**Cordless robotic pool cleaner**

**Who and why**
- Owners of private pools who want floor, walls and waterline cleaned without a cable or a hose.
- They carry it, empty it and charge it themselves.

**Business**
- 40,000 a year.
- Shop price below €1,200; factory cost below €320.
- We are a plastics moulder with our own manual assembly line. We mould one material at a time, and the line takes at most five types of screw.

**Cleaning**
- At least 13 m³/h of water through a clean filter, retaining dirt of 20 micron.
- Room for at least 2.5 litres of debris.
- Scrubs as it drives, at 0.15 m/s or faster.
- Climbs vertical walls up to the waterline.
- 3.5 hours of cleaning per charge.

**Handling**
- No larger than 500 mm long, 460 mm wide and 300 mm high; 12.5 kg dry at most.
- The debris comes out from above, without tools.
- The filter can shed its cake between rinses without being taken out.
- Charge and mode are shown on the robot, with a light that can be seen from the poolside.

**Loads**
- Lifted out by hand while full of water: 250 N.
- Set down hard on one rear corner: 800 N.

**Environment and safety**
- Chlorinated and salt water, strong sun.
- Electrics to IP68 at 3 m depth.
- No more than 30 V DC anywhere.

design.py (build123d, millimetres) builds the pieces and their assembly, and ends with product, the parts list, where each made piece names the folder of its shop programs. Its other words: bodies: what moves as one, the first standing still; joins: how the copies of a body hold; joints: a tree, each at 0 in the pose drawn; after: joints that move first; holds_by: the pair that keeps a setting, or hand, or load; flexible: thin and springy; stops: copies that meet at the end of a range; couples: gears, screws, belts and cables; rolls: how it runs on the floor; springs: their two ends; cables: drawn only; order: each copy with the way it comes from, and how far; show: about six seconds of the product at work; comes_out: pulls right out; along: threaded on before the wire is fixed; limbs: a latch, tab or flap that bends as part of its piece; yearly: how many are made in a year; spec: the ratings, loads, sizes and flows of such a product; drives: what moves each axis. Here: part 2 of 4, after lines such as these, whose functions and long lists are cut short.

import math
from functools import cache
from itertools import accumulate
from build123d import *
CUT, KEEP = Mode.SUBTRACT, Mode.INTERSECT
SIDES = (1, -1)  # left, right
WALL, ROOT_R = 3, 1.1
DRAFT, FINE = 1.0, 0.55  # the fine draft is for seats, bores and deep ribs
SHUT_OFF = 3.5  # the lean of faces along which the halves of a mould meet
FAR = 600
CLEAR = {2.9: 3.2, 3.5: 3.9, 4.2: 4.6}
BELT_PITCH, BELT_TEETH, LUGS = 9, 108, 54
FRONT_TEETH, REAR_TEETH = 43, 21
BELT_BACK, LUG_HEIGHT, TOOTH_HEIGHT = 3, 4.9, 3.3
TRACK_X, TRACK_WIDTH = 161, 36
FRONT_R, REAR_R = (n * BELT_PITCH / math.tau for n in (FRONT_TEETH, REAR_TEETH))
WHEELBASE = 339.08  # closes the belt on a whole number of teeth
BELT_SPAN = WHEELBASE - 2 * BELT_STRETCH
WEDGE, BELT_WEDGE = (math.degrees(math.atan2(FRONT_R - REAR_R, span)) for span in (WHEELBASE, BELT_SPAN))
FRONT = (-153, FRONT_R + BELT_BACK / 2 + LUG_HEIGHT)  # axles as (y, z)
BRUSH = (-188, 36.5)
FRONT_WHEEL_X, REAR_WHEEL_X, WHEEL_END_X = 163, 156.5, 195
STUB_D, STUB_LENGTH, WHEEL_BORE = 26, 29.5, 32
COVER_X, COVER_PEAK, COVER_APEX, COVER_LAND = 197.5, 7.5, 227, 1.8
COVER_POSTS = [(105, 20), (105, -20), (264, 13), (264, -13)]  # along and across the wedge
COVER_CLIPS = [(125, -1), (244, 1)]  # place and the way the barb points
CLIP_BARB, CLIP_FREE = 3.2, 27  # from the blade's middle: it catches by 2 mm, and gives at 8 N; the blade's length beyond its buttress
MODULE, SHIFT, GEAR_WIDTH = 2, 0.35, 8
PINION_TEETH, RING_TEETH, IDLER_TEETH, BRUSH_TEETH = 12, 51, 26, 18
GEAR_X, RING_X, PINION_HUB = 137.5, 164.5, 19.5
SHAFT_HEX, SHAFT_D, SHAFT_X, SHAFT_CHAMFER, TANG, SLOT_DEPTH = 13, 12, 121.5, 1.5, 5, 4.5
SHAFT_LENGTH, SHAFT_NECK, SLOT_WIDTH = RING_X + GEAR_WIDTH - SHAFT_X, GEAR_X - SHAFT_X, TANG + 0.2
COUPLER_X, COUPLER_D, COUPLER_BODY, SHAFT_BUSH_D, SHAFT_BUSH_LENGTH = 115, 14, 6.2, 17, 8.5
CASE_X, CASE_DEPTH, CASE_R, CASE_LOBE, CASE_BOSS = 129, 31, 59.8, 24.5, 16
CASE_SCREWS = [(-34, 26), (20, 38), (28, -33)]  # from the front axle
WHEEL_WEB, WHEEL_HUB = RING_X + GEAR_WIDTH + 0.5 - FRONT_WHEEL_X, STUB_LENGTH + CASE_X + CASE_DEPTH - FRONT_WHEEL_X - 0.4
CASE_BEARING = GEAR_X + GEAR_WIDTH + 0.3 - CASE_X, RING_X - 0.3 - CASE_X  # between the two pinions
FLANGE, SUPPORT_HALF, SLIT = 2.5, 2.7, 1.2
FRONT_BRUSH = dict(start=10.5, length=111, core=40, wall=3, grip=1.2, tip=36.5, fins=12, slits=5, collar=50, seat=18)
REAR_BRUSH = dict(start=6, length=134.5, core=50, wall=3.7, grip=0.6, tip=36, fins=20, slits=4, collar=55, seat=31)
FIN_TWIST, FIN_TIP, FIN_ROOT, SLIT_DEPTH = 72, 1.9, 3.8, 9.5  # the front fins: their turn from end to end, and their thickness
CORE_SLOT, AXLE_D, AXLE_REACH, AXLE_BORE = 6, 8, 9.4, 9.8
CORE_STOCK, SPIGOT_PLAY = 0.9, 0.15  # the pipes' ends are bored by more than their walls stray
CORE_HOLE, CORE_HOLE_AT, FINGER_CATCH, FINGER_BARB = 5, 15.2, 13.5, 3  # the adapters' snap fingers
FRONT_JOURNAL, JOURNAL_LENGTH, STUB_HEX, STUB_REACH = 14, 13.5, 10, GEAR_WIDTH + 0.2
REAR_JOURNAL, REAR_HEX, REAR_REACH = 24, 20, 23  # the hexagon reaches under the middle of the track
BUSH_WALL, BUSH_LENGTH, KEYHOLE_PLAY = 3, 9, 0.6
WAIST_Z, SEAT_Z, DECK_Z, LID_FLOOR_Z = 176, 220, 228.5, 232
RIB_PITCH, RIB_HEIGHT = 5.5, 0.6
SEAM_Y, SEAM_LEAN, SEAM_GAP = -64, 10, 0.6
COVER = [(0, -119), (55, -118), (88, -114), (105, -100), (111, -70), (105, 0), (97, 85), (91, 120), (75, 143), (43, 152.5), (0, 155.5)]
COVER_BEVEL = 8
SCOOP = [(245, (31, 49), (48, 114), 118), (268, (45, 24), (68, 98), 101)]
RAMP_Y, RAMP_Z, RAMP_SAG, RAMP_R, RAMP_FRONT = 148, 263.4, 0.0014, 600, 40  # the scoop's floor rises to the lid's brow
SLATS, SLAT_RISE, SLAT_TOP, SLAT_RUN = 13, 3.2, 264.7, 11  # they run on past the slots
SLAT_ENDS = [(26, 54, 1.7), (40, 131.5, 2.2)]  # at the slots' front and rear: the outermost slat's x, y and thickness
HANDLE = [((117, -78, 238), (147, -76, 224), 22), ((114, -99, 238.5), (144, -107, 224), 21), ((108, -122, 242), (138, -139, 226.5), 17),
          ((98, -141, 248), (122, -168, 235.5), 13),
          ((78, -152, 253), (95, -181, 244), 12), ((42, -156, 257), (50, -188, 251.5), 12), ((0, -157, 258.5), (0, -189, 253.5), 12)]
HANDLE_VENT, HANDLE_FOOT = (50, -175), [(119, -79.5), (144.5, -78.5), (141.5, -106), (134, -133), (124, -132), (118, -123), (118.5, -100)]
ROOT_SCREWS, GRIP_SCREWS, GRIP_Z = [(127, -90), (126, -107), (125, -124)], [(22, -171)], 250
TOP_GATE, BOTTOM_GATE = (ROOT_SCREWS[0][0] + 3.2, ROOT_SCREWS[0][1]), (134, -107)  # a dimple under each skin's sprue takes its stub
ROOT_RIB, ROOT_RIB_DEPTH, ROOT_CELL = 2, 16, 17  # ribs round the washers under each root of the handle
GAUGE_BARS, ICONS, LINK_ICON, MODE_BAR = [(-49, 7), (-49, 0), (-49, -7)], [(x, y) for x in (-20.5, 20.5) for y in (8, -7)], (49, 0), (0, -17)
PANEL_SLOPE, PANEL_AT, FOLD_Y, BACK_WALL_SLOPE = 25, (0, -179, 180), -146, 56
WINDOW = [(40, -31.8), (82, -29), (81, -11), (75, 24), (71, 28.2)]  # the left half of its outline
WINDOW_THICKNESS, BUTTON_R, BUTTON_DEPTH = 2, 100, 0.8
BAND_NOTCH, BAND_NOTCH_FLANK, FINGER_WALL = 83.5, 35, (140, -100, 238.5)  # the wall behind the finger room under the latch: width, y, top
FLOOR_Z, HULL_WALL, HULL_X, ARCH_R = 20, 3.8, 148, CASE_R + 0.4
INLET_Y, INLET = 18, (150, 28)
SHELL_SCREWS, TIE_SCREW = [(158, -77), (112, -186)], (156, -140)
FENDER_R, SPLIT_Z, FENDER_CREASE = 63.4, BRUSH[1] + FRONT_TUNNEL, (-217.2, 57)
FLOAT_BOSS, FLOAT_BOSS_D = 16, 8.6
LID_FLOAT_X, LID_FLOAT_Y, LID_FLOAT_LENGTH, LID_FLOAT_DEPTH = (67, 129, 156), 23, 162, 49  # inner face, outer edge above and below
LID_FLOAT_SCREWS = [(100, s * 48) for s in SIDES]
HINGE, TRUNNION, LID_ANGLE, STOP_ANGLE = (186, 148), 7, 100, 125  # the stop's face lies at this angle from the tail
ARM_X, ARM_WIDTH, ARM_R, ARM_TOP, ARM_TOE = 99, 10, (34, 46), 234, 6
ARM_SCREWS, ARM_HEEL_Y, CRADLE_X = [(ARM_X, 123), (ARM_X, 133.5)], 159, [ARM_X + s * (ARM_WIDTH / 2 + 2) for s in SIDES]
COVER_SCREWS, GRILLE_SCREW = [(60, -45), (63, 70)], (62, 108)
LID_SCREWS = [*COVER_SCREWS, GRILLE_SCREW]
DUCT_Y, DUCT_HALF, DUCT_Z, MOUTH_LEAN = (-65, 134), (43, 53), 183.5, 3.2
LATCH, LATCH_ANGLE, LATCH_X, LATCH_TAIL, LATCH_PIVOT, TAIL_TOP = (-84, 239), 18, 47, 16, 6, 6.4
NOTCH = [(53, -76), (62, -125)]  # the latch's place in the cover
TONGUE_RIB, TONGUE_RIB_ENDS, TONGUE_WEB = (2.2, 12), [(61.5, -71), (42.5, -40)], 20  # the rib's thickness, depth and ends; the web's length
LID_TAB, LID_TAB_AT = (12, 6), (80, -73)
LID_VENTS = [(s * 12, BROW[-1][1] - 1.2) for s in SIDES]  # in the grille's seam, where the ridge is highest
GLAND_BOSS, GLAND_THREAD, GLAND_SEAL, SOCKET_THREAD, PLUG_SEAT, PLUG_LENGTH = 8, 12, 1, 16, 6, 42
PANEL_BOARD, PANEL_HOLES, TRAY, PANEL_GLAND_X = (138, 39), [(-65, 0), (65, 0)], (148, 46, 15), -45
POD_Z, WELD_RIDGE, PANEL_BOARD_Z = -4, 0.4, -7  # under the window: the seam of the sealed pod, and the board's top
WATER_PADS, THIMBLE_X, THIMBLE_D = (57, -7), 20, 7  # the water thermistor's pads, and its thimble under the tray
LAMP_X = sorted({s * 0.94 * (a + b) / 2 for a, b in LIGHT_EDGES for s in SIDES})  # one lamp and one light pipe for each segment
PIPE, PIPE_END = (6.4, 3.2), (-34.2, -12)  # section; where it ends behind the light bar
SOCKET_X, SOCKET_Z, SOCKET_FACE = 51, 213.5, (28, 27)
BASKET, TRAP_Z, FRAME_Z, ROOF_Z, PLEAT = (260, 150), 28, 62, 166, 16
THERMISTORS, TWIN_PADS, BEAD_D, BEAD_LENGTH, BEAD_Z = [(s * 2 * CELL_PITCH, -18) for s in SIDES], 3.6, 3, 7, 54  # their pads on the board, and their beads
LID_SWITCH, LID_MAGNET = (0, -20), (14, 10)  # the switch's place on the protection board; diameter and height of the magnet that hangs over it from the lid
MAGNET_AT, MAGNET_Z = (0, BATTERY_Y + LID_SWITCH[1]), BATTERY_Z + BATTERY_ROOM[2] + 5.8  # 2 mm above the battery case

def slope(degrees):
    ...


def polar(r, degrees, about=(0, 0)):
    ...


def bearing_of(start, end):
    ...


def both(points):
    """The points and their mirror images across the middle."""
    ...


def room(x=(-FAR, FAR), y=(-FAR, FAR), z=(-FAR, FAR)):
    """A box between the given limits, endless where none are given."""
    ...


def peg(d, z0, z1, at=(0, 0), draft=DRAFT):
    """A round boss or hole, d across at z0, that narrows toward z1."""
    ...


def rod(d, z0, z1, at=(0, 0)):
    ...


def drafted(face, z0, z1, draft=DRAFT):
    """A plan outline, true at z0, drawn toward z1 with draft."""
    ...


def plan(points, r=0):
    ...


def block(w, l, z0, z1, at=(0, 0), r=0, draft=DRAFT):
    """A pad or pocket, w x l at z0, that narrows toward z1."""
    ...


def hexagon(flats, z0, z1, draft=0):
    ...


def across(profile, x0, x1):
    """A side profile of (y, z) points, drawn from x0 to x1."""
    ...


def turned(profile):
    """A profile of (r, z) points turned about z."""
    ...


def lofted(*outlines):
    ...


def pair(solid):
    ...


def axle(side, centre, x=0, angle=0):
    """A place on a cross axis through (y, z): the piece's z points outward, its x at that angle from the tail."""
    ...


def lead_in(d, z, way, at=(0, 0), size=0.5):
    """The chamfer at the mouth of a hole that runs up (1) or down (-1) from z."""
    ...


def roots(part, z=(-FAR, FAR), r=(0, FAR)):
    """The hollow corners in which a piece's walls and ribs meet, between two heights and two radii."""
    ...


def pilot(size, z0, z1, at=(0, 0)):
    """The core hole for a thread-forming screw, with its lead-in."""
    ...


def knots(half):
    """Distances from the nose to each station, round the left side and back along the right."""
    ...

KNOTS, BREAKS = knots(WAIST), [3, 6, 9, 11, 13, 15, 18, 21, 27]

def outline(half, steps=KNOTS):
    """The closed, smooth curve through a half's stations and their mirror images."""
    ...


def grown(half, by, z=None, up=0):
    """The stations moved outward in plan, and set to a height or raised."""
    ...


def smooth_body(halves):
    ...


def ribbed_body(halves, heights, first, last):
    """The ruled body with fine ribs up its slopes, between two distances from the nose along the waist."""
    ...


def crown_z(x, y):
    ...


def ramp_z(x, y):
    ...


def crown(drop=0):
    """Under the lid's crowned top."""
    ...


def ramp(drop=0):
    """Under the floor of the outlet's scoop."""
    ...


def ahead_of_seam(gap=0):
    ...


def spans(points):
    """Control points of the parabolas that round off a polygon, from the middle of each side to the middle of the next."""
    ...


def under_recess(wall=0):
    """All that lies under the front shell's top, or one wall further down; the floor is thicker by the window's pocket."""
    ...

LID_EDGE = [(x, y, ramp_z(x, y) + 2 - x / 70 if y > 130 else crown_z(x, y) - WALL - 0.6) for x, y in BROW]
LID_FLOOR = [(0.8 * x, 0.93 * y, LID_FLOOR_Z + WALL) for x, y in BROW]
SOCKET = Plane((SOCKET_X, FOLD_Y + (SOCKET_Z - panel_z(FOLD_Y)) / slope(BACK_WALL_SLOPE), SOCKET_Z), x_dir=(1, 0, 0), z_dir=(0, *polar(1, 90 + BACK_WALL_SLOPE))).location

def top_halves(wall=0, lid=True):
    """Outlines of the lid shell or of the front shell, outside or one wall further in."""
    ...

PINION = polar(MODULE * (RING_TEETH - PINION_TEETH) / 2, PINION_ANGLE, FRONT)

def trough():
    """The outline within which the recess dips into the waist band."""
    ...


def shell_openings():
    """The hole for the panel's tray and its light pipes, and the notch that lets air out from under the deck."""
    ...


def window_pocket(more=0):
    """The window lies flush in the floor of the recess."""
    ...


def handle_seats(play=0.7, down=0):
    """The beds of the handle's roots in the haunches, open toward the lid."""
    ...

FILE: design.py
def root_ribs():
    """A cell round each washer under the handle's left root; the cross ribs run out into the shell's slope.
    A lift of 250 N pulls the foremost screw with 190 N, and bends the seat with 22 MPa."""
    top, foot, (x, y) = DECK_Z - 1, SEAT_Z - WALL - ROOT_RIB_DEPTH, ROOT_SCREWS[1]
    inner = x - ROOT_CELL / 2 - 1
    cross = [block(60, ROOT_RIB + 0.5, top, foot, (inner + 30, y + k * ROOT_CELL), draft=FINE) for k in (-1.5, -0.5, 0.5, 1.5)]
    return [*cross, *[block(ROOT_RIB + 0.5, 3 * ROOT_CELL + 1, top, foot + 1, (at, y), draft=FINE) for at in (inner + 0.6, 2 * x - inner)]]


@cache
def make_front_shell():
    width, wall_y, top = FINGER_WALL
    with BuildPart() as inside:
        add(smooth_body(top_halves(WALL, False)))
        add(under_recess(WALL), mode=KEEP)
        add([*[peg(7.8, WAIST_Z, DECK_Z, at, -FINE).cut(pilot(4.2, WAIST_Z, DECK_Z, at)) for at in both([*SHELL_SCREWS, TIE_SCREW])],
             *pair(block(72, 2.2, DECK_Z - 2, SEAT_Z - 2, (LATCH_X + 33, LATCH[0] + 8.5)))], mode=CUT)  # ribs behind the latch's slots
        add([*handle_seats(WALL + 0.5, WALL), *[s for rib in root_ribs() for s in pair(rib)]], mode=CUT)
    with BuildPart() as shell:
        add(ribbed_body(top_halves(0, False), (RIB_HEIGHT,) * 3, -335, 335))
        add(trough().cut(under_recess(WALL)))
        add(ahead_of_seam(-SEAM_GAP / 2), mode=KEEP)
        add(under_recess(), mode=KEEP)
        add(inside.part, mode=CUT)
        add([block(width, 2.4, DECK_Z - 1, top, (0, wall_y)), peg(5, DECK_Z - 1, top, (0, wall_y + 1.6))])  # the post takes the sprue
        add([window_pocket(), *handle_seats(), rod(6, SEAT_Z - 0.7, SEAT_Z + 0.1, BOTTOM_GATE)], mode=CUT)
        add([*shell_openings(),
             *[rod(CLEAR[4.2], SEAT_Z - 4, SEAT_Z + 1, at) for at in both(ROOT_SCREWS)],
             *[block(5, 11, DECK_Z - 4, DECK_Z + 1, (s * (LATCH_X + 1.5), LATCH[0] - 6.5), 0.6, 0) for s in SIDES],
             SOCKET * block(SOCKET_FACE[0] + 0.3, SOCKET_FACE[1] + 0.3, 1, -5, r=3.1, draft=0)], mode=CUT)
    return shell.part


def handle_arcs(rise, wall=0):
    """Control points across the handle at each station, above (1) or below (-1) the joint of its skins, outside or one wall further in."""
    arcs = []
    for inner, outer, depth in [*HANDLE, *[((-a[0], *a[1:]), (-b[0], *b[1:]), d) for a, b, d in HANDLE[-2::-1]]]:
        way, up = (Vector(outer) - Vector(inner)).normalized(), Vector(0, -0.04, rise)
        a, b = Vector(inner) + way * wall + up * 0.1, Vector(outer) - way * wall * (1.1 if rise > 0 else 1.3) + up * 0.1
        swell = [(0.03, 7), (0.5, 8), (0.97, 6.5)] if rise > 0 else [(0.03, 1.15 * depth), (0.35, 1.45 * depth), (0.88, 0.55 * depth)]
        arcs.append([a, *[a + (b - a) * t + up * (h - 1.2 * wall) for t, h in swell], b])
    return arcs


def handle_tube(sides):
    """The solid between curves, given by their control points at each station, that follow each other round its section."""
    steps = [(b[0] - a[0]).length + (b[-1] - a[-1]).length for a, b in zip(handle_arcs(1), handle_arcs(1)[1:])]
    faces = [Face(Wire([Edge.make_bezier(*rows[k]) for rows in sides])) for k in (0, -1)]
    for rows in sides:
        rates = [[(q - p) / sum(steps[max(k - 1, 0):k + 1]) for p, q in zip(rows[max(k - 1, 0)], rows[min(k + 1, len(steps))])] for k in range(len(rows))]
        faces += [Face.make_bezier_surface([rows[k], [p + r * (h / 3) for p, r in zip(rows[k], rates[k])], [p - r * (h / 3) for p, r in zip(rows[k + 1], rates[k + 1])],
                                            rows[k + 1]]) for k, h in enumerate(steps)]
    return Solid(Shell(faces))


def handle_skin(rise):
    """One skin of the handle, and the walls that close its roots."""
    outside, inside = handle_arcs(rise), handle_arcs(rise, WALL)
    shell = handle_tube([outside, [[a[-1], b[-1]] for a, b in zip(outside, inside)], [b[::-1] for b in inside], [[b[0], a[0]] for a, b in zip(outside, inside)]])
    root, onward = handle_arcs(rise, WALL / 2)[0], Vector(-0.25, -2, 0)
    root = [p + Vector(0, -0.04, rise) * 0.2 for p in root]
    end = Solid.extrude(Face(Wire([Edge.make_bezier(*root), Edge.make_line(root[-1], root[0])])), onward)
    return [shell, *pair(end)]


def in_wall(skin, at):
    """The plane in the middle of a skin's wall above or below a point of the plan."""
    hits = skin.find_intersection_points(Axis((*at, 0), (0, 0, 1)))
    return Plane((hits[0][0] + hits[-1][0]) / 2, z_dir=hits[-1][1])


@cache
def make_handle_top():
    shell, *ends = handle_skin(1)
    bosses = [(8.6, SEAT_Z + WALL, at) for at in ROOT_SCREWS] + [(6.6, GRIP_Z, at) for at in GRIP_SCREWS]
    with BuildPart() as top:
        add(shell)
        add([*ends, *[s for d, z, at in bosses for s in pair(peg(d, z, 275, at, -FINE).split(in_wall(shell, at), Keep.BOTTOM))]])
        add([*[pilot(4.2, SEAT_Z + WALL, SEAT_Z + 15, at) for at in both(ROOT_SCREWS)], *[pilot(2.9, GRIP_Z, GRIP_Z + 8.6, at) for at in both(GRIP_SCREWS)],
             *[rod(3, 250, 270, at) for at in both([HANDLE_VENT])]], mode=CUT)
    return top.part


@cache
def make_handle_bottom():
    shell, *ends = handle_skin(-1)
    with BuildPart() as bottom:
        add(shell)
        add([*ends, *pair(drafted(plan(HANDLE_FOOT), SEAT_Z, SEAT_Z + WALL, 0)),
             *[s for at in GRIP_SCREWS for s in pair(peg(11, GRIP_Z, 230, at, -1).split(in_wall(shell, at), Keep.TOP))]])
        add([room(z=(0, SEAT_Z)), rod(4.6, SEAT_Z + WALL - 0.7, SEAT_Z + WALL + 0.1, TOP_GATE), *[rod(CLEAR[4.2], SEAT_Z - 1, SEAT_Z + 3, at) for at in both(ROOT_SCREWS)],
             *[peg(6.6, GRIP_Z - 2, 230, at, -1).fuse(rod(CLEAR[2.9], GRIP_Z - 3, GRIP_Z + 1, at)) for at in both(GRIP_SCREWS)]], mode=CUT)
    return bottom.part


def lenses(gap=0):
    """Outlines of the panel's lamps: battery gauge, four modes (a dial, a pool and two troughs), radio link and a short bar."""
    bar = lambda x, y, w, h, lean: plan([(x + i * (w / 2 + gap), y + j * (h / 2 + gap) + i * lean) for i, j in ((-1, -1), (1, -1), (1, 1), (-1, 1))], 0.8 + gap)
    def mirrored(at, half):
        return plan([(at[0] + s * x, at[1] + y) for s in SIDES for x, y in half[::s]], 0.4)
    trough_ = [(5 + gap, -4 - gap), (5 + gap, 4 + gap), (2.8 - gap, 4 + gap), (2.8 - gap, gap - 1.6)]
    bow = [(0.8, -1 - gap), (4.5 + gap, -2.6 - gap), (4.5 + gap, 2.6 + gap), (0.8, 1 + gap)]
    dial, low_left, pool, low_right = ICONS
    return [*[bar(*at, 10, 4, 1.2) for at in GAUGE_BARS], Pos(*dial) * Face(Wire.make_circle(4.5 + gap)), bar(*pool, 10, 8, 0),
            mirrored(low_left, trough_), mirrored(low_right, trough_), mirrored(LINK_ICON, bow), bar(*MODE_BAR, 16, 2.4, 0)]


@cache
def make_light_guide():
    """The unbroken lid of the panel's sealed pod, with the lenses standing on it. Beneath, a tongue locates the tray, and a ridge all round
    starts the ultrasonic weld. It is drawn before that weld, which melts the ridge and shuts the seam"""
    w, l, _ = TRAY
    with BuildPart() as guide:
        add([block(w, l, -2, POD_Z, r=6, draft=0), *[drafted(f, -2, 0, 0) for f in lenses()]])
        add(block(w - 4.25, l - 4.25, POD_Z, POD_Z - 1.8, r=3.9).cut(block(w - 6.8, l - 6.8, POD_Z, POD_Z - 2, r=2.6, draft=0)))
        tip = POD_Z - WELD_RIDGE
        add(block(w - 1.1, l - 1.1, POD_Z, tip, r=5.45, draft=45).cut(block(w - 2.9, l - 2.9, POD_Z, tip, r=4.55, draft=-45)))
    return guide.part


@cache
def make_panel_window():
    """The wet, black face over the pod, with the dimple of the button."""
    with BuildPart() as window:
        with BuildSketch(Plane.XY.offset(-WINDOW_THICKNESS)):
            Polygon(*WINDOW, *[(-x, y) for x, y in WINDOW[::-1]], align=None)
        extrude(amount=WINDOW_THICKNESS)
        add([Solid.make_sphere(BUTTON_R, Plane((0, 0, BUTTON_R - BUTTON_DEPTH), z_dir=(1, 0, 0))), *[drafted(f, -2, 0, 0) for f in lenses(0.1)]], mode=CUT)
    return window.part


def pipe_profile():
    """A light pipe from the side: it starts in the tray's wall, level with the lamp under the board, and ends just behind the light bar."""
    half, (y, z), start = PIPE[1] / 2, PIPE_END, PANEL_BOARD_Z - 2
    lean = half * slope(PANEL_SLOPE) / 2
    return [(1 - TRAY[1] / 2, start + half), (y + lean, z + half), (y - lean, z - half), (1 - TRAY[1] / 2, start - half)]


@cache
def make_panel_tray():
    """Clear; eleven pipes on its front wall lead the light of the board's side lamps to the segments of the light bar.
    A blind thimble under its floor holds the thermistor out in the water, away from the board's heat."""
    (w, l, deep), rim, seat, thimble = TRAY, POD_Z - WELD_RIDGE, PANEL_BOARD_Z - 1.6, (THIMBLE_X, WATER_PADS[1])
    with BuildPart() as tray:
        add(block(w, l, rim, -2 - deep, r=6))
        add([across(pipe_profile(), x - 9, x + 9).intersect(block(PIPE[0], 200, rim, -20, (x, 0), draft=SHUT_OFF)).solid() for x in LAMP_X])
        add(block(w - 4, l - 4, rim, -deep, r=4), mode=CUT)
        add([peg(18, -deep - 1, -deep - GLAND_BOSS, (PANEL_GLAND_X, 0)), *[peg(6, -deep - 1, z, at) for at in PANEL_HOLES for z in (seat, -deep - 4.4)]])
        add([rod(GLAND_THREAD, -deep, -deep - GLAND_BOSS, (PANEL_GLAND_X, 0)), *[pilot(2.9, seat, -deep - 2.4, at) for at in PANEL_HOLES]], mode=CUT)
        add(peg(THIMBLE_D, -deep - 1, -deep - BEAD_LENGTH - 2, thimble))
        add(peg(BEAD_D + 0.4, -deep, -deep - BEAD_LENGTH, thimble), mode=CUT)
    return tray.part


# Lid

def duct_plan(out=0, front=0):
    (y0, y1), (w0, w1) = DUCT_Y, DUCT_HALF
    half = [(w0 + out + (w1 - w0) * (y - y0) / (y1 - y0), y) for y in (y0 - front, y1 + out)]
    return plan([*half, *[(-x, y) for x, y in half[::-1]]])


def lid_openings():
    """The way for the top duct, and the vents by which the air under the ridge leaves."""
    return [drafted(duct_plan(0.7, 30), LID_FLOOR_Z + 9, LID_FLOOR_Z), *[peg(3.4, 270, 250, at, 4) for at in LID_VENTS]]


def seam_wall():
    """Shuts the lid's front above the front shell, so that the pump draws through the filter."""
    rear = SEAM_Y + (WAIST_Z - SEAT_Z) * slope(SEAM_LEAN) + 2.6
    return block(130, 20, SEAT_Z - 2.5, 250, (66.3 + 65, rear - 10), draft=-FINE)


@cache
def make_lid_shell():
    with BuildPart() as inside:
        add(smooth_body(top_halves(WALL)))
        bosses = [peg(8.4, ARM_TOP, 265, at, -FINE).cut(pilot(4.2, ARM_TOP, ARM_TOP + 14, at)) for at in ARM_SCREWS]  # for the hinge arms
        add([s for one in (seam_wall(), *bosses, block(ARM_WIDTH, 2.4, ARM_TOP, 265, (ARM_X, ARM_HEEL_Y), draft=-FINE)) for s in pair(one)], mode=CUT)
    with BuildPart() as shell:
        add(ribbed_body(top_halves(), (RIB_HEIGHT, RIB_HEIGHT, RIB_HEIGHT, 0.25, 0.25), 248, KNOTS[-1] - 248))
        add([ahead_of_seam(SEAM_GAP / 2), inside.part], mode=CUT)
        add(block(*LID_TAB, LID_FLOOR_Z + WALL, LID_FLOOR_Z, LID_TAB_AT))  # takes the gate under the cover
        add(room((-120, 120), (121, 165), (240, 280)).cut(ramp(-0.2)), mode=CUT)  # the smooth brow round the grille
        add([*lid_openings(), room((-65.8, 65.8), (-90, -58), (LID_FLOOR_Z - 1, LID_FLOOR_Z + 4)),
             *[rod(CLEAR[3.5], LID_FLOOR_Z - 1, LID_FLOOR_Z + 3, at) for at in both(LID_SCREWS)]], mode=CUT)
    return shell.part


def cover_outline(wall=0):
    """All that lies within the cover's rim: outside, where the rim is bevelled, or one wall further in."""
    def curve(by, height):
        return Wire([outline([(x, y, height(x, y)) for x, y, _ in grown([(x, y, 0) for x, y in COVER], by)], knots(COVER))])
    if wall:
        return lofted(curve(0.4 - wall, lambda x, y: DECK_Z), curve(-1.2 - wall, lambda x, y: 280))
    return lofted(curve(0.6, lambda x, y: DECK_Z + 0.7), curve(0, lambda x, y: crown_z(x, y) - 1.9), curve(-1.5 * COVER_BEVEL, lambda x, y: crown_z(x, y) + 0.9),
                  curve(-2 * COVER_BEVEL, lambda x, y: 280))


def behind_skirt():
    """Where the cover has no skirt, because it lies on the lid shell."""
    return across([(-80 + (z - 240) * slope(5), z) for z in (200, 300)] + [(165, 300), (165, 200)], -140, 140)


def outlet_scoop(wall=0):
    """The room between the cover's two horns, open toward the tail; or that room with its walls."""
    def level(z, front, mouth, end):
        a, b = (Vector(x + wall, y - wall, z) for x, y in (front, mouth))
        horn = [(b.X, 175)] if wall else [(78, end + 7), (94, end - 9), (106, end - 50), (160, end - 50), (160, 175)]
        half = [a - Vector(8 + wall, 0), a, a + (b - a) * 0.12, a + (b - a) * 0.75, b, *[Vector(x, y, z) for x, y in horn]]
        points = [Vector(s * p.X, p.Y, z) for s in SIDES for p in half[::-s]]
        return Wire([*[Edge.make_bezier(*span) for span in spans(points)], Edge.make_line(points[-1], points[0])])
    return lofted(*[level(*row) for row in SCOOP])


def duct_walls():
    """The upper part of the duct, which hangs from the cover and from the grille."""
    return drafted(duct_plan(0.3), 280, LID_FLOOR_Z + 0.2, FINE).cut(drafted(duct_plan(-1.6, -1.4), LID_FLOOR_Z, 281, FINE))


def latch_notch():
    (w0, y0), (w1, y1) = NOTCH
    return drafted(plan([(s * w, y) for s in SIDES for w, y in [(w1 + 1.6, y1 - 5), (w0 + 0.6, y0 + 0.6)][::s]], 4.6), 262, 225, 4)


def tail_z(y, angle):
    """Height of the latch tail's underside at y when the latch is lifted by angle."""
    return LATCH[1] + 3 / math.cos(math.radians(angle)) - (y - LATCH[0]) * slope(angle)


@cache
def make_lid_cover():
    with BuildPart() as inside:
        add([cover_outline(WALL), behind_skirt()])
        add(crown(WALL), mode=KEEP)
        bosses = [peg(7.4, LID_FLOOR_Z + WALL, 280, at, -FINE) for at in both(COVER_SCREWS)]
        keepers = [block(4, 8, 255, LATCH[1] + LATCH_PIVOT / 2 + 0.2, (s * (LATCH_X + 12.5), LATCH[0])) for s in SIDES]
        stops = [peg(4, 255, LATCH[1] + TAIL_TOP, (s * (LATCH_X + 3.5), LATCH[0] + LATCH_TAIL)) for s in SIDES]
        add([duct_walls(), outlet_scoop(3.6), *bosses, *keepers, *stops], mode=CUT)
    with BuildPart() as cover:
        add(cover_outline())
        add(crown(), mode=KEEP)
        add(inside.part, mode=CUT)
        add([outlet_scoop(), latch_notch(), *[pilot(3.5, LID_FLOOR_Z + WALL, crown_z(*at) - 3.2, at) for at in both(COVER_SCREWS)]], mode=CUT)
        add(ramp(-0.2).intersect(drafted(grille_plan(-0.6), 270, 225, -DRAFT)), mode=CUT)
    return cover.part


def grille_plan(out=0):
    """Narrow where it lies under the cover, and wider than the lid's brow behind the horns."""
    half = [(52, RAMP_FRONT - 0.4), (54.5, 82), (105, 94), (105, 165)]
    return plan([(s * (x + out), y - out) for s in SIDES for x, y in half[::s]])


def grille_seat(play=0.4):
    """The room within the lid shell's brow."""
    brim = grown(LID_EDGE, -play)
    return smooth_body([grown(LID_FLOOR, -play - 1.5, up=-1), brim, grown(brim, 6, 275)])


def slat_plan(k):
    front, rear = map(Vector, SLAT_ENDS)
    ends = [front + (rear - front) * (run / (rear.Y - front.Y)) for run in (-3, rear.Y - front.Y + SLAT_RUN)]
    return plan([(x * (2 * k / (SLATS - 1) - 1) + s * thick / 2, y) for s in SIDES for x, y, thick in ends[::s]])


def grille_opening():
    return drafted(plan([(s * x, y) for s in SIDES for x, y, _ in SLAT_ENDS[::s]]), 240, 270, -FINE)

@cache
def make_outlet_grille():
    """The floor of the scoop: it climbs from under the cover to the lid's brow, and its slats fan out and stand above it."""
    with BuildPart() as slats:
        add([drafted(slat_plan(k), 256, z, way * FINE) for k in range(SLATS) for z, way in ((270, 1), (240, -1))])
        add(ramp(-SLAT_RISE).cut(ramp(WALL - 0.2)), mode=KEEP)
        (_, front, _), (_, rear, _) = SLAT_ENDS
        low, end = ramp_z(0, front), rear + SLAT_RUN
        add(across([(front - 2.8, low - 1.5), (front + 20, SLAT_TOP), (end - 7, SLAT_TOP), (end - 0.3, SLAT_TOP - 4.5), (end - 0.3, 230), (front - 2.8, 230)], -60, 60), mode=KEEP)
    with BuildPart() as under:
        add([duct_walls(), *[peg(7.4, LID_FLOOR_Z + WALL, 280, at, -FINE) for at in both([GRILLE_SCREW])]])
        add(ramp(WALL / 2), mode=KEEP)
    with BuildPart() as grille:
        add(ramp().cut(ramp(WALL)))
        add(grille_seat(), mode=KEEP)
        add(under.part)
        add(drafted(grille_plan(), 270, 225), mode=KEEP)
        add([grille_opening(), *[pilot(3.5, LID_FLOOR_Z + WALL, ramp_z(*at) - 2.2, at) for at in both([GRILLE_SCREW])]], mode=CUT)
        add(slats.part)
    return grille.part


def behind_mouth():
    """All that lies behind the leaning mouth of the top duct."""
    return across([(mouth_y(z) + 0.8, z) for z in (DUCT_Z - 20, 250)] + [(200, 250), (200, DUCT_Z - 20)], -80, 80)


def duct_channel(wall=0):
    floor = across([(-120, DUCT_Z + wall), (84 - 0.4 * wall, DUCT_Z + wall), (DUCT_Y[1] + 20 - 1.4 * wall, DUCT_Z + 62), (-120, DUCT_Z + 62)], -80, 80)
    channel = drafted(duct_plan(-wall, 40), LID_FLOOR_Z + bool(wall), DUCT_Z - 1).intersect(floor).solid()
    return channel if wall else channel.intersect(behind_mouth()).solid()


def tongue_ribs():
    """A web behind the latch's left cradle, and a rib under the flange that slants past the lid screw into the duct's wall."""
    (thick, deep), root, (front, rear) = TONGUE_RIB, LID_FLOOR_Z - WALL + 1, map(Vector, TONGUE_RIB_ENDS)
    aside = (rear - front).cross(Vector(0, 0, 1)).normalized() * (thick / 2)
    return [block(thick, TONGUE_WEB, root, LATCH[1] + 2, (LATCH_X + 12.5, LATCH[0] + 5 + TONGUE_WEB / 2), draft=FINE),
            drafted(plan([front + aside, rear + aside, rear - aside, front - aside]), root, root - 1 - deep, FINE)]


def magnet_post():
    """A hollow post under the duct's floor, with the seat of the lid switch's magnet in its foot."""
    (d, high), top = LID_MAGNET, LID_FLOOR_Z - WALL - 0.5
    shoulder = MAGNET_Z + high
    return peg(d + 4.4, top, MAGNET_Z, MAGNET_AT, FINE).cut(peg(d + 0.35, MAGNET_Z, shoulder, MAGNET_AT, FINE), peg(d - 1, shoulder, top + 1, MAGNET_AT, FINE)).solid()


@cache
def make_top_duct():
    """Leads the pump's jet under the lid to the grille. It carries the latch, two floats and the lid switch's magnet, and its feet hold the basket down."""
    under, spring_y = LID_FLOOR_Z - WALL, LATCH[0] + LATCH_TAIL
    float_screws = both([(x, LID_FLOAT_Y + y) for x, y in LID_FLOAT_SCREWS])
    with BuildPart() as duct:
        with BuildSketch(Plane.XY.offset(under)):
            half = [(DUCT_HALF[0] - 1, DUCT_Y[0] + 0.7), (DUCT_HALF[0] - 1, -74), (LATCH_X + 6, -74), (LATCH_X + 7.5, -91), (64.8, -91), (68, 40), (68, 116), (56, DUCT_Y[1] + 3)]
            Polygon(*half, *[(-x, y) for x, y in half[::-1]], align=None)
            with Locations(*[(x - math.copysign(8, x), y) for x, y in float_screws]):
                RectangleRounded(60, 24, 3)
        extrude(amount=WALL)
        feet = [block(2.4, length, top, ROOF_Z + 2, (s * 28, INLET_Y + y)) for s in SIDES for y, length, top in ((-72, 8, DUCT_Z + 1), (0, 30, DUCT_Z + 1), (72, 8, DUCT_Z + 10))]
        add([duct_channel(), *feet, magnet_post(), *[peg(FLOAT_BOSS_D, under + 1, under - FLOAT_BOSS, at) for at in float_screws]])
        add([*[block(3.4, 12, under + 1, LATCH[1] + 2, (s * (LATCH_X + 12.5), LATCH[0])) for s in SIDES],
             *[peg(3.4, under + 1, tail_z(spring_y + 1.6, LATCH_ANGLE), (s * (LATCH_X + 3.5), spring_y)) for s in SIDES]])
        add([s for rib in tongue_ribs() for s in pair(rib)])
        r = LATCH_PIVOT / 2 + 0.1
        cradle = (axle(1, LATCH) * rod(2 * r, -70, 70)).fuse(room((-70, 70), (LATCH[0] - r, LATCH[0] + r), (LATCH[1], 250)))
        add([duct_channel(WALL), cradle, *[rod(CLEAR[3.5], under, LID_FLOOR_Z, at) for at in both(LID_SCREWS)],
             *[pilot(4.2, under - FLOAT_BOSS, under, at) for at in float_screws]], mode=CUT)
    return duct.part


@cache
def make_latch():
    """Lifting the paddle swings its two hooks out from under the front shell's deck. The origin is on the pivot."""
    (w0, y0), (w1, _) = NOTCH
    catch = DECK_Z - WALL - 0.35 - LATCH[1]
    with BuildPart() as latch:
        add(across([(4.5, 3), (4.3, 9.4), (2.6, 9.4), (-2, 5.5), (-35, 1.6), (-35, -0.4), (-31, -0.5), (-1, 3)], -65, 65))
        add(drafted(plan([(2.5 - w0, 6), (3 - w1, -37), (w1 - 3, -37), (w0 - 2.5, 6)], 4), -2, 12), mode=KEEP)
        add(Pos(0, -LATCH[0], -LATCH[1]) * crown(0.3), mode=KEEP)
        hook = [(-14, 3), (-6, -3), (-5.5, catch - 5.5), (-4.7, catch - 5.5), (0.8, catch - 0.8), (0.8, catch), (-1.5, catch), (-1.5, -7), (8, 4), (0, 4)]
        tail = across([(2, 0.5), (12, 3), (LATCH_TAIL + 3.5, 3), (LATCH_TAIL + 3.5, TAIL_TOP), (2, TAIL_TOP)], LATCH_X, LATCH_X + 6.5)
        taper = across([(-40, 3), (40, 3), (40, -30), (-40, -30)], -10, 0).rotate(Axis((0, 0, 3), (0, 1, 0)), -FINE).translate((LATCH_X, 0, 0))
        add([s for one in (across(hook, LATCH_X, LATCH_X + 3).cut(taper), tail.cut(taper), axle(1, (0, 0), LATCH_X) * peg(LATCH_PIVOT + 0.1, 1, 15, draft=FINE)) for s in pair(one)])
    return latch.part


def arm_holes():
    return [Pos(y - HINGE[0], ARM_TOP - HINGE[1]) * Rot(-90, 0, 0) * rod(CLEAR[4.2], -ARM_TOE, FAR) for _, y in ARM_SCREWS]


def arm_side(inset, z):
    """The hinge arm's outline in one plane across it."""
    inner, outer, spoke, top = ARM_R[0] + inset, ARM_R[1] - inset, STOP_ANGLE + LID_ANGLE, ARM_TOP - HINGE[1] - inset
    toe, heel, under = ARM_SCREWS[0][1] - 6 - HINGE[0] + inset, ARM_HEEL_Y + 2 - HINGE[0] - inset, top - ARM_TOE + 2 * inset
    face = [polar(inset, spoke + 90, polar(r, spoke)) for r in (inner, 0)]
    with BuildLine(Plane.XY.offset(z)) as side:
        Polyline(*face, polar(6 - inset, spoke + 90), polar(outer, spoke + 17))
        RadiusArc(polar(outer, spoke + 17), (-outer, 0), outer)
        Polyline((-outer, 0), (-outer, under), (toe, under), (toe, top), (heel, top), (heel, top - ARM_TOE), (-inner, top - 35), (-inner, 0))
        RadiusArc((-inner, 0), face[0], -inner)
    return side.wire()


def arm_pocket(inset, z):
    a, b, spoke, top = ARM_R[0] + inset, ARM_R[1] - inset, STOP_ANGLE + LID_ANGLE, ARM_TOP - HINGE[1] - inset
    heel, root = ARM_HEEL_Y + 2 - HINGE[0] - inset, polar(4.2, spoke)
    with BuildLine(Plane.XY.offset(z)) as side:
        Polyline((-b, 0), (-b, top), (heel, top), (heel, top - 3), (-a, top - 32), (-a, 0))
        RadiusArc((-a, 0), polar(a, spoke + 2 * inset), -a)
        Polyline(polar(a, spoke + 2 * inset), polar(inset, spoke + 90, root), polar(6.9 - inset, spoke + 90, root), polar(b, spoke + 17 - 1.3 * inset))
        RadiusArc(polar(b, spoke + 17 - 1.3 * inset), (-b, 0), b)
    return side.wire()


@cache
def make_hinge_arm():
    """A swan neck that reaches round the band's ledge. The origin is on the hinge, and x points to the tail.
    A push of 50 N on the open lid's nose bends each arm with 9 N m, or 55 MPa."""
    half = ARM_WIDTH / 2
    with BuildPart() as arm:
        add([solid for s in SIDES for solid in (lofted(arm_side(0, 0), arm_side(half * slope(DRAFT), s * half)), peg(12.4, 0, s * half),
                                                peg(TRUNNION + 0.1, 0, s * (half + 4), draft=FINE))])
        add([solid for s in SIDES for solid in (lofted(arm_pocket(2.5, s * half), arm_pocket(2.6, s * 1.5)), peg(3, s * (half + 4), s * 1.5))], mode=CUT)
        add(arm_holes(), mode=CUT)
    return arm.part


# Tracks, wheels and gears

def on_belt(share):
    """The place on the belt's pitch line, a share of its length behind its front bend, and its outward direction. The origin is the middle of that bend."""
    rear, turn = (BELT_SPAN, REAR_R - FRONT_R), 2 * BELT_WEDGE
    rear_arc = REAR_R * math.radians(180 - turn)
    s = share * (2 * BELT_SPAN + rear_arc + FRONT_R * math.radians(180 + turn))
    if s < BELT_SPAN:
        return (s, -FRONT_R), -90
    if (s := s - BELT_SPAN) < rear_arc:
        return polar(REAR_R, a := math.degrees(s / REAR_R) - 90, rear), a
    if (s := s - rear_arc) < BELT_SPAN:
        return polar(s, 180 - turn, polar(REAR_R, 90 - turn, rear)), 90 - turn
    return polar(FRONT_R, a := math.degrees((s - BELT_SPAN) / FRONT_R) + 90 - turn), a


def wedge(out, span=WHEELBASE, angle=WEDGE):
    """The outline round both wheels, that far outside the belt's pitch line, with x along the line of their centres."""
    big, small, rear = FRONT_R + out, REAR_R + out, (math.hypot(span, FRONT_R - REAR_R), 0)
    a, b = [polar(big, s * (90 - angle)) for s in SIDES], [polar(small, s * (90 - angle), rear) for s in SIDES]
    return Face(Wire([Edge.make_three_point_arc(a[0], (-big, 0), a[1]), Edge.make_line(a[1], b[1]), Edge.make_three_point_arc(b[1], polar(small, 0, rear), b[0]),
                      Edge.make_line(b[0], a[0])]))


@cache
def make_track():
    back = BELT_BACK / 2
    places = lambda count: [Location(*on_belt(k / count)) for k in range(count)]
    with BuildPart() as track:
        with BuildSketch():
            add(wedge(back, BELT_SPAN, BELT_WEDGE), rotation=-BELT_WEDGE)
            add(wedge(-back, BELT_SPAN, BELT_WEDGE), rotation=-BELT_WEDGE, mode=CUT)
            with Locations(*places(LUGS)):
                Polygon((0.5, -4.4), (back + 1.2, -2.2), (back + LUG_HEIGHT, -0.8), (back + LUG_HEIGHT, 0.8), (back + 1.2, 2.2), (0.5, 4.4), align=None)
            with Locations(*places(BELT_TEETH)):
                Polygon((-0.5, -2.2), (-0.5, 2.2), (-back - TOOTH_HEIGHT, 1), (-back - TOOTH_HEIGHT, -1), align=None)
        extrude(amount=TRACK_WIDTH)
    return track.part


def sprocket(teeth):
    """A wheel's outline, with a groove for each of the belt's teeth; the first lies on x."""
    tip = teeth * BELT_PITCH / math.tau - BELT_BACK / 2
    with BuildSketch() as wheel:
        Circle(tip)
        with PolarLocations(tip, teeth):
            Polygon((1, -2.9), (1, 2.9), (-TOOTH_HEIGHT - 0.2, 1.3), (-TOOTH_HEIGHT - 0.2, -1.3), align=None, mode=CUT)
    return wheel.face()


def involute(teeth, shift, addendum=1.0, dedendum=1.25, play=0.25):
    """A spur gear's outline with 20 degree flanks; the first tooth lies on x."""
    pitch, pressure = MODULE * teeth / 2, math.radians(20)
    base, tip, root = pitch * math.cos(pressure), pitch + MODULE * (addendum + shift), pitch - MODULE * (dedendum - shift)
    inv = lambda a: math.tan(a) - a
    half = lambda r: math.degrees((MODULE * (math.pi / 2 + 2 * shift * math.tan(pressure)) - play) / (2 * pitch) + inv(pressure) - inv(math.acos(min(base / r, 1))))
    start, step, edges = max(base, root), 360 / teeth, []
    radii = [start + (tip - start) * t for t in (0, 0.2, 0.55, 1)]
    for a in (k * step for k in range(teeth)):
        flanks = [[polar(r, a + s * half(r)) for r in radii] for s in (-1, 1)]
        edges += [*map(Edge.make_spline, flanks), Edge.make_line(flanks[0][-1], flanks[1][-1]),
                  Edge.make_line(polar(root, a + half(root)), polar(root, a + step - half(root)))]
        edges += [Edge.make_line(polar(root, a + s * half(root)), flank[0]) for s, flank in zip((-1, 1), flanks) if root < base]
    return Face(Wire(edges))


@cache
def make_front_wheel():
    """Spoked, with a ring gear on its inner side; its web keeps the drive shaft and its pinion in."""
    width, web, hub, groove = WHEEL_END_X - FRONT_WHEEL_X, WHEEL_WEB, WHEEL_HUB, FRONT_R - BELT_BACK / 2 - TOOTH_HEIGHT
    with BuildPart() as wheel:
        add([drafted(sprocket(FRONT_TEETH), web + WALL, width, FINE), peg(2 * groove - 0.5, web + WALL, 0, draft=FINE)])
        add([drafted(involute(RING_TEETH, SHIFT, 1.25, 0.88, -0.25), 0, web, 0), peg(2 * groove - 4.6, 0, web - GEAR_WIDTH + 0.1),
             peg(2 * groove - 4.6, width, web + WALL, draft=FINE)], mode=CUT)
        add([peg(WHEEL_BORE + 6.2, web + 1, 0), peg(WHEEL_BORE + 6.2, web + 1, hub),
             *[Rot(0, 0, 90 * k + a) * block(38, 2.6, web + 2, hub - 1, (36.8, 0), draft=FINE) for k in range(4) for a in (-22, 0, 22)]])
        fillet(roots(wheel.part, z=(web + 1, hub - 2), r=(0, groove - 1)) + roots(wheel.part, z=(web - 1, web + 1), r=(0, WHEEL_BORE)), ROOT_R)
        window = plan([polar(23, 32), polar(35, 29), polar(35, 61), polar(23, 58)], 2.5)
        add([peg(WHEEL_BORE + 0.4, 0, hub, draft=FINE), lead_in(WHEEL_BORE + 0.4, 0, 1),
             *[Rot(0, 0, 90 * k) * drafted(window, web + WALL, web, 2) for k in range(4)]], mode=CUT)
    return wheel.part


@cache
def make_rear_wheel():
    """Its flange guides the belt, and its deep hub sits on the hexagon of the rear brush."""
    width, groove, web = WHEEL_END_X - REAR_WHEEL_X, REAR_R - BELT_BACK / 2 - TOOTH_HEIGHT, REAR_REACH
    with BuildPart() as wheel:
        add([rod(2 * REAR_R + 3, 1.5, 4), drafted(sprocket(REAR_TEETH), 4, width, FINE)])
        add([peg(2 * groove - 4.2, 1.5, web), peg(2 * groove - 4.6, width, web + 3, draft=FINE)], mode=CUT)
        add([hexagon(REAR_HEX + 6, web + 1, 0, FINE), *[Rot(0, 0, 60 * k) * block(11, 2.2, web + 1, 2, (18.5, 0), draft=FINE) for k in range(6)]])
        fillet(roots(wheel.part, z=(4, width), r=(0, groove - 1)), ROOT_R)
        add([hexagon(REAR_HEX + 0.2, 0, web, FINE), hexagon(REAR_HEX + 1.2, 0, 0.6, 45), rod(CLEAR[4.2], 0, width)], mode=CUT)
    return wheel.part


@cache
def make_wheel_bush():
    with BuildPart() as bush:
        add([rod(WHEEL_BORE + 8, 0, 2.6), peg(WHEEL_BORE + 0.15, 2.6, STUB_LENGTH, draft=FINE)])
        add([peg(STUB_D + 0.25, 0, STUB_LENGTH, draft=FINE), lead_in(STUB_D + 0.25, 0, 1), block(2 * (WHEEL_BORE / 2 + 5), 4.2, 0, 1.6, draft=0)], mode=CUT)
    return bush.part


@cache
def make_wheel_disc():
    with BuildPart() as disc:
        add([rod(WHEEL_BORE + 8, 0, WALL), *[rod(2.8, -2.4, 0, (s * 7.5, 0)) for s in SIDES]])
        add(rod(CLEAR[4.2], 0, WALL), mode=CUT)
    return disc.part


def gear_case(hand):
    """The fender's lower half, flush with the hood; its upper wall nests in that hood. It covers the gears and carries the front wheel's stub axle.
    The origin is on that axle, at the chassis wall."""
    def side(inset):
        lobe, r, ledge = local(BRUSH), CASE_LOBE - inset, SPLIT_Z - FRONT[1] - 0.2 - inset
        brow, crease = (1.1 * inset - math.sqrt(FENDER_R ** 2 - (SPLIT_Z - FRONT[1]) ** 2), ledge), local((FENDER_CREASE[0] + 1.4 * inset, FENDER_CREASE[1]))
        touch = polar(r, bearing_of(lobe, crease) + math.degrees(math.acos(r / math.dist(lobe, crease))), lobe)
        with BuildSketch() as shape:
            with BuildLine():
                Polyline(lobe, (lobe[0], ledge), brow, crease, touch)
                ThreePointArc(touch, polar(r, 270, lobe), polar(r, 0, lobe))
                Line(polar(r, 0, lobe), lobe)
            make_face()
            add(Face(Wire.make_circle(CASE_R - inset)).split(Plane((0, FLOOR_Z - FRONT[1] + inset), z_dir=(0, 1, 0))))
        return shape.face()
    local = lambda at: (at[0] - FRONT[0], at[1] - FRONT[1])
    plate, end, shaft = CASE_DEPTH - WALL, CASE_DEPTH + STUB_LENGTH, local(PINION)
    with BuildPart() as case:
        add(drafted(side(0), 0, CASE_DEPTH))
        add(drafted(side(WALL), 0, plate), mode=CUT)
        add([peg(STUB_D, CASE_DEPTH, end, draft=FINE), *[block(7, 3.9, CASE_DEPTH, CASE_DEPTH + 1.4, (s * 15.5, 0), draft=0) for s in SIDES],
             *[peg(14.5, plate + 1, CASE_BOSS, at) for at in CASE_SCREWS], *[peg(PINION_HUB + 5.6, plate + 1, z, shaft) for z in CASE_BEARING]])
        fillet(roots(case.part, z=(plate - 1, plate + 1)), ROOT_R)
        add([peg(STUB_D - 5, plate, end - 3, draft=FINE).cut(peg(9, end, end - 16)), pilot(4.2, end, end - 16), *[rod(3, end - 3, end, (s * 7.5, 0)) for s in SIDES],
             *[peg(10, CASE_DEPTH, CASE_BOSS + WALL, at).fuse(rod(CLEAR[4.2], CASE_BOSS, CASE_DEPTH, at)) for at in CASE_SCREWS],
             peg(PINION_HUB + 0.7, 10, 40, shaft, FINE)], mode=CUT)
        if hand < 0:
            mirror(about=Plane.XZ, mode=Mode.REPLACE)
    return case.part


@cache
def make_left_gear_case():
    return gear_case(1)


@cache
def make_right_gear_case():
    return gear_case(-1)


@cache
def make_pinion():
    length = (RING_X + GEAR_WIDTH - GEAR_X) / 2
    with BuildPart() as pinion:
        taper = GEAR_WIDTH * slope(0.7)
        add(lofted(*[Pos(0, 0, z) * involute(PINION_TEETH, SHIFT, 1 - t / MODULE, 1.25 + t / MODULE, 0.06 + 2.2 * t).outer_wire() for z, t in ((0, 0), (GEAR_WIDTH, taper))]))
        add(peg(PINION_HUB, GEAR_WIDTH, length))
        grip = SHAFT_HEX - 0.09  # over a short land; the bore opens toward both ends
        add([hexagon(grip, 2.5, 5.5), hexagon(grip + 0.3, 0, 2.5, 3.4), hexagon(grip + 0.4, length, 5.5, 0.9), lead_in(SHAFT_HEX + 0.8, 0, 1),
             lead_in(SHAFT_HEX + 0.8, length, -1)], mode=CUT)
    return pinion.part


def spur_wheel(teeth, shift, hub, bore):
    """A gear with an even rim, web and hub."""
    inside = MODULE * (teeth - 2.5 + 2 * shift) - 4.4
    with BuildPart() as wheel:
        extrude(involute(teeth, shift), amount=GEAR_WIDTH, dir=(0, 0, 1))
        add([rod(inside, z, z + 2.7).cut(rod(hub, 0, GEAR_WIDTH)) for z in (0, GEAR_WIDTH - 2.7)], mode=CUT)
        add([bore, lead_in(hub - 5.5, 0, 1)], mode=CUT)
    return wheel.part


@cache
def make_idler():
    return spur_wheel(IDLER_TEETH, -SHIFT, 14.8, peg(9.2, 0, GEAR_WIDTH, draft=FINE))


@cache
def make_brush_gear():
    return spur_wheel(BRUSH_TEETH, SHIFT, 16, hexagon(STUB_HEX + 0.25, 0, GEAR_WIDTH, FINE))


@cache
def make_drive_shaft():
    """Hexagon bar; the slot in its journal takes the coupler's tang."""
    r, corner = SHAFT_D / 2, SHAFT_HEX / 2 + SHAFT_CHAMFER
    with BuildPart() as shaft:
        add(hexagon(SHAFT_HEX, 0, SHAFT_LENGTH))
        add(turned([(0, 0), (r - 0.5, 0), (r, 0.5), (r, SHAFT_NECK), (corner, SHAFT_NECK), (corner, SHAFT_LENGTH - SHAFT_CHAMFER), (SHAFT_HEX / 2, SHAFT_LENGTH),
                    (0, SHAFT_LENGTH)]), mode=KEEP)
        Box(2 * SHAFT_D, SLOT_WIDTH, 2 * SLOT_DEPTH, mode=CUT)
    return shaft.part


@cache
def make_coupler():
    """Oldham cross: its slot takes the gearmotor's tang, and its own tang stands across that, so that it floats by a millimetre each way."""
    slot, tang, end = SLOT_WIDTH / 2, TANG / 2, SHAFT_X + SLOT_DEPTH - 0.3 - COUPLER_X
    with BuildPart() as coupler:
        add([rod(COUPLER_D, 0, COUPLER_BODY), rod(SHAFT_D, COUPLER_BODY, end)])
        add(across([(-slot - 0.6, 0), (slot + 0.6, 0), (slot, 0.6), (slot, SLOT_DEPTH), (-slot, SLOT_DEPTH), (-slot, 0.6)], -COUPLER_D, COUPLER_D).rotate(Axis.Z, 90), mode=CUT)
        add([across([(s * y, z) for y, z in ((tang, COUPLER_BODY), (COUPLER_D, COUPLER_BODY), (COUPLER_D, end), (tang - 0.6, end), (tang, end - 0.6))], -COUPLER_D, COUPLER_D)
             for s in SIDES], mode=CUT)
    return coupler.part


@cache
def make_shaft_bush():
    with BuildPart() as bush:
        add([rod(SHAFT_BUSH_D + 5, 0, 2), peg(SHAFT_BUSH_D + 0.08, 0, -SHAFT_BUSH_LENGTH, draft=FINE)])
        add([peg(SHAFT_D + 0.35, -SHAFT_BUSH_LENGTH, 2, draft=FINE), lead_in(SHAFT_D + 0.35, -SHAFT_BUSH_LENGTH, 1)], mode=CUT)
    return bush.part


def facets(drop=0):
    """All that lies under the side cover's four facets."""
    apex, front, rear = Vector(COVER_APEX, 0, COVER_PEAK - drop), Vector(0, 55, 4 - drop), Vector(WHEELBASE, 22, 3.9 - drop)
    rim = [apex + (Vector(p.X, s * p.Y, p.Z) - apex) * 1.45 for p, s in ((front, 1), (front, -1), (rear, -1), (rear, 1))]
    return Solid.make_loft([Wire.make_polygon([(p.X, p.Y, -9) for p in [apex + (q - apex) * ((apex.Z + 9) / (apex.Z - q.Z)) for q in rim]]), Vertex(apex)], ruled=True)


def clip_catch(u):
    """Where the barb of the cover's clip at u lies behind the hull's wall."""
    return HULL_X - COVER_X - HULL_WALL + (FRONT[1] - u * slope(WEDGE) - FLOOR_Z) * slope(DRAFT) - 0.15


@cache
def make_side_cover():
    reach = HULL_X - COVER_X
    with BuildPart() as inside:
        add(drafted(wedge(-4.6), 0, 12, 20))
        add(facets(WALL), mode=KEEP)
    with BuildPart() as legs:  # cross-shaped posts and two clips
        add([block(w, l, 9, reach, at, draft=FINE) for at in COVER_POSTS for w, l in ((10, 2.3), (2.3, 10))])
        add([peg(4.2, 9, reach - 3, at, FINE) for at in COVER_POSTS])
        for u, way in COVER_CLIPS:
            catch = clip_catch(u)
            barb = [(u + way * x, 4.4, z) for x, z in ((0, catch), (CLIP_BARB, catch), (CLIP_BARB, catch - 0.8), (0.6, catch - 5.3), (0, catch - 5.3))]
            buttress = plan([(u - way * x, 0, z) for x, z in ((0, 9), (22, 9), (22, 0), (2.5, catch + CLIP_FREE), (0, catch + CLIP_FREE))])
            add([block(3.1, 10.4, 9, catch - 5.5, (u, 0), draft=FINE), Solid.extrude(plan(barb), (0, -8.8, 0)), block(3.4, 9.4, 9, -1, (u + way * 1.7, 0)),
                 Solid.extrude(Pos(0, -2) * buttress, (0, 4, 0)).intersect(block(200, 2.2, 9, catch, (u, 0), draft=FINE)).solid()])
        add(facets(1.2).fuse(room(z=(-80, -5))), mode=KEEP)
    with BuildPart() as cover:
        add([drafted(wedge(-1.3), 0, COVER_LAND), drafted(wedge(-1.3 - COVER_LAND * slope(DRAFT)), COVER_LAND, 12, 35)])
        add(facets(), mode=KEEP)
        add(inside.part, mode=CUT)
        add(legs.part)
    return cover.part


# Brushes

def front_sleeve(length, core, grip, tip, fins, slits, hand, fuller, **_):
    """S-curved fins on a tube: straight at both ends and steepest in the middle. Neighbouring fins are slit at alternate places.
    The mould's fins are a little fuller."""
    hub, thin, thick = core / 2 + 3, FIN_TIP / 2 + fuller, FIN_ROOT / 2 + fuller
    along = lambda share: Pos(0, 0, length * share) * Rot(0, 0, hand * FIN_TWIST * (1 - math.cos(math.pi * share)) / 2)
    with BuildLine() as section:
        for s in SIDES:
            Bezier((hub - 0.8, s * thick), (hub, s * (thin + 0.2)), (tip, s * thin))
        Line((tip, -thin), (tip, thin))
        Line((hub - 0.8, -thick), (hub - 0.8, thick))
    fin = Solid.make_loft([along(k / 12) * section.wire() for k in range(13)])
    notches = [along(k / (slits + 1)) * Pos(tip, 0) * Solid.make_box(2 * SLIT_DEPTH, 9, SLIT).translate((-SLIT_DEPTH, -4.5, -SLIT / 2)) for k in range(1, slits + 1)]
    slit_fins = [fin.cut(*notches[k::2]) for k in range(2)]
    with BuildPart() as brush:
        add(rod(2 * hub, 0, length))
        add([Rot(0, 0, 360 * k / fins) * slit_fins[k % 2] for k in range(fins)])
        add(rod(core - grip, 0, length), mode=CUT)
    return brush.part


@cache
def make_left_front_sleeve(fuller=0):
    return front_sleeve(**FRONT_BRUSH, hand=1, fuller=fuller)


@cache
def make_right_front_sleeve(fuller=0):
    return front_sleeve(**FRONT_BRUSH, hand=-1, fuller=fuller)


def rear_sleeve(length, core, grip, tip, fins, slits, **_):
    """Straight, soft fins on a tube, slit into fingers."""
    hub = core / 2 + 3
    with BuildPart() as brush:
        with BuildSketch():
            Circle(hub)
            with PolarLocations(0, fins):
                Polygon((hub - 1, -1.6), (tip, -0.7), (tip, 0.7), (hub - 1, 1.6), align=None)
        extrude(amount=length)
        cuts, foot, half = [length * (k + 1) / (slits + 1) for k in range(slits)], (hub + tip) / 2, SLIT / 2
        add([rod(core - grip, 0, length), *[turned([(foot, z - half), (tip + 2, z - half), (tip + 2, z + half), (foot, z + half)]) for z in cuts]], mode=CUT)
    return brush.part


@cache
def make_rear_sleeve():
    return rear_sleeve(**REAR_BRUSH)


def seat_bore(core, wall):
    return core - 2 * wall + CORE_STOCK


def brush_core(length, core, wall, seat, **_):
    """Stock pipe, bored at both ends to the taper of the adapters, slotted at its driven end, with cross holes for their barbs."""
    with BuildPart() as tube:
        Cylinder(core / 2, length, align=(Align.CENTER, Align.CENTER, Align.MIN))
        Hole(core / 2 - wall)
        add([cut for z, way in ((0, 1), (length, -1)) for cut in (peg(seat_bore(core, wall), z, z + way * seat, draft=FINE), lead_in(seat_bore(core, wall), z, way))], mode=CUT)
        with Locations((0, 0, length)):
            Box(2 * core, CORE_SLOT, 2 * CORE_SLOT, mode=CUT)
        with Locations((0, 0, CORE_HOLE_AT), (0, 0, length - CORE_HOLE_AT)):
            Cylinder(CORE_HOLE / 2, 2 * core, rotation=(90, 0, 0), mode=CUT)
    return tube.part


@cache
def make_front_core():
    return brush_core(**FRONT_BRUSH)


@cache
def make_rear_core():
    return brush_core(**REAR_BRUSH)


def spigot(core, wall, way, length=10):
    """The ring of an adapter that slides into the core's bored end, and two fingers that snap into the core's holes."""
    r = seat_bore(core, wall) / 2
    ring = peg(2 * r - SPIGOT_PLAY, 0, way * length, draft=FINE).cut(peg(2 * r - 4.7, way * length, 0, draft=FINE), block(8, 2 * core, way * length, 0, draft=FINE))
    barb = [(r - 1, FINGER_CATCH), (r + 0.7, FINGER_CATCH), (r + 0.7, FINGER_CATCH + 0.5), (r - 0.6, FINGER_CATCH + 3.5), (r - 1, FINGER_CATCH + 3.5)]
    finger = block(4.6, 2, 0, way * (FINGER_CATCH + 3.5), (0, r - 1.35), draft=FINE).fuse(across([(y, way * z) for y, z in barb], -FINGER_BARB / 2, FINGER_BARB / 2))
    return [*ring.solids(), finger, finger.rotate(Axis.Z, 180)]


def drive_adapter(journal, flats, reach, plug_length, core, wall, **_):
    """Plug, journal and hexagon at a brush's outer end, before they are cored. The hexagon carries the torque, and the screw seats on its end."""
    neck = FLANGE + JOURNAL_LENGTH
    return [rod(core + 4, 0, FLANGE), *spigot(core, wall, -1, plug_length), peg(journal + 4, FLANGE, FLANGE + 1.7), peg(journal, FLANGE, neck, draft=FINE),
            hexagon(flats + 0.1, neck, neck + reach, FINE), *[block(wall + 0.4, CORE_SLOT - 0.2, 0, -5, (s * (core - wall - 1.4) / 2, 0)) for s in SIDES]]


def idle_adapter(start, core, wall, collar, **_):
    """The collar at a brush's inner end, which runs on the axle; the core floods through its two holes. A wide collar is a cup."""
    face, web = SUPPORT_HALF + 0.4 - start, -2.9
    with BuildPart() as adapter:
        if face < web - 1:
            add(peg(collar, 0, face))
            fillet(adapter.edges().sort_by(Axis.Z)[0], 1.6)
            add(peg(collar - 5.4, face, web).cut(peg(AXLE_D + 5.8, web, face)), mode=CUT)
        else:
            add(rod(collar, face, 0))
        add([*spigot(core, wall, 1), peg(AXLE_D + 5.5, 0, 10)])
        bore = AXLE_D + 0.2 + (10 - face) * 2 * slope(FINE)
        add([peg(bore, face, 10, draft=FINE), lead_in(bore, face, 1), *[rod(5, web, 0, (s * 10.5, 0)) for s in SIDES]], mode=CUT)
    return adapter.part


@cache
def make_front_drive_adapter():
    with BuildPart() as adapter:
        add(drive_adapter(FRONT_JOURNAL, STUB_HEX, STUB_REACH, 10, **FRONT_BRUSH))
        add([peg(AXLE_D + 0.6, 0, AXLE_BORE), lead_in(AXLE_D + 0.6, 0, 1), pilot(4.2, FLANGE + JOURNAL_LENGTH + STUB_REACH, AXLE_BORE)], mode=CUT)
    return adapter.part


@cache
def make_rear_drive_adapter():
    """Its long, ribbed plug makes wheel and core one beam, which rests in the bush and on the middle support.
    A drop on the tail, 800 N on a wheel, bends the hexagon with 30 MPa."""
    neck, deep, span = FLANGE + JOURNAL_LENGTH, 1 - REAR_BRUSH["seat"], seat_bore(REAR_BRUSH["core"], REAR_BRUSH["wall"]) - 3
    end = neck + REAR_REACH
    with BuildPart() as adapter:
        add(drive_adapter(REAR_JOURNAL, REAR_HEX, REAR_REACH, -deep, **REAR_BRUSH))
        add([peg(REAR_JOURNAL - 5.6, 0, neck - WALL, draft=FINE), hexagon(REAR_HEX - 5.4, end, neck, FINE)], mode=CUT)
        add([Rot(0, 0, 45) * peg(AXLE_D + 6, neck - 1, deep + 2, draft=FINE), peg(9, neck - 1, end, draft=FINE)])
        within = rod(span, deep, 1).fuse(rod(REAR_JOURNAL - 3, 0, neck))
        add([Rot(0, 0, a) * block(2 * span, 2.6, neck - 1, deep + 3, draft=FINE).intersect(within).solid() for a in (-45, 45)])
        fillet(roots(adapter.part, z=(deep + 3, neck), r=(0, AXLE_D / 2 + 4)), ROOT_R)
        add([peg(AXLE_D + 1, deep + 2, AXLE_BORE, draft=FINE), lead_in(AXLE_D + 1, deep + 2, 1), peg(4.5, AXLE_BORE, end - 17.5), pilot(4.2, end, end - 15)], mode=CUT)
    return adapter.part


@cache
def make_front_idle_adapter():
    return idle_adapter(**FRONT_BRUSH)


@cache
def make_rear_idle_adapter():
    return idle_adapter(**REAR_BRUSH)


def brush_bush(journal):
    """Its key fills the slot in the chassis."""
    d, key = journal + 2 * BUSH_WALL, (journal + KEYHOLE_PLAY) / 2 - 1.05
    with BuildPart() as bush:
        add([rod(d + 7, 0, 2), peg(d + 0.08, 0, -BUSH_LENGTH, draft=FINE), *[block(2.4, 7, 0, -BUSH_LENGTH, (s * key, -0.25 * journal - 5.1), draft=FINE) for s in SIDES]])
        add([peg(journal + 0.3, -BUSH_LENGTH, 2, draft=FINE), lead_in(journal + 0.3, -BUSH_LENGTH, 1)], mode=CUT)
    return bush.part


@cache
def make_brush_bush():
    return brush_bush(FRONT_JOURNAL)


@cache
def make_rear_bush():
    return brush_bush(REAR_JOURNAL)


def axle_length(start, length, **_):
    return 2 * (start + length + AXLE_REACH)


def brush_axle(brush):
    """Keeps both halves of a brush in line. It floats in its support, shut in between the two drive adapters."""
    with BuildPart() as bar:
        Cylinder(AXLE_D / 2, axle_length(**brush))
    return bar.part


@cache
def make_front_axle():
    return brush_axle(FRONT_BRUSH)


@cache
def make_rear_axle():
    return brush_axle(REAR_BRUSH)
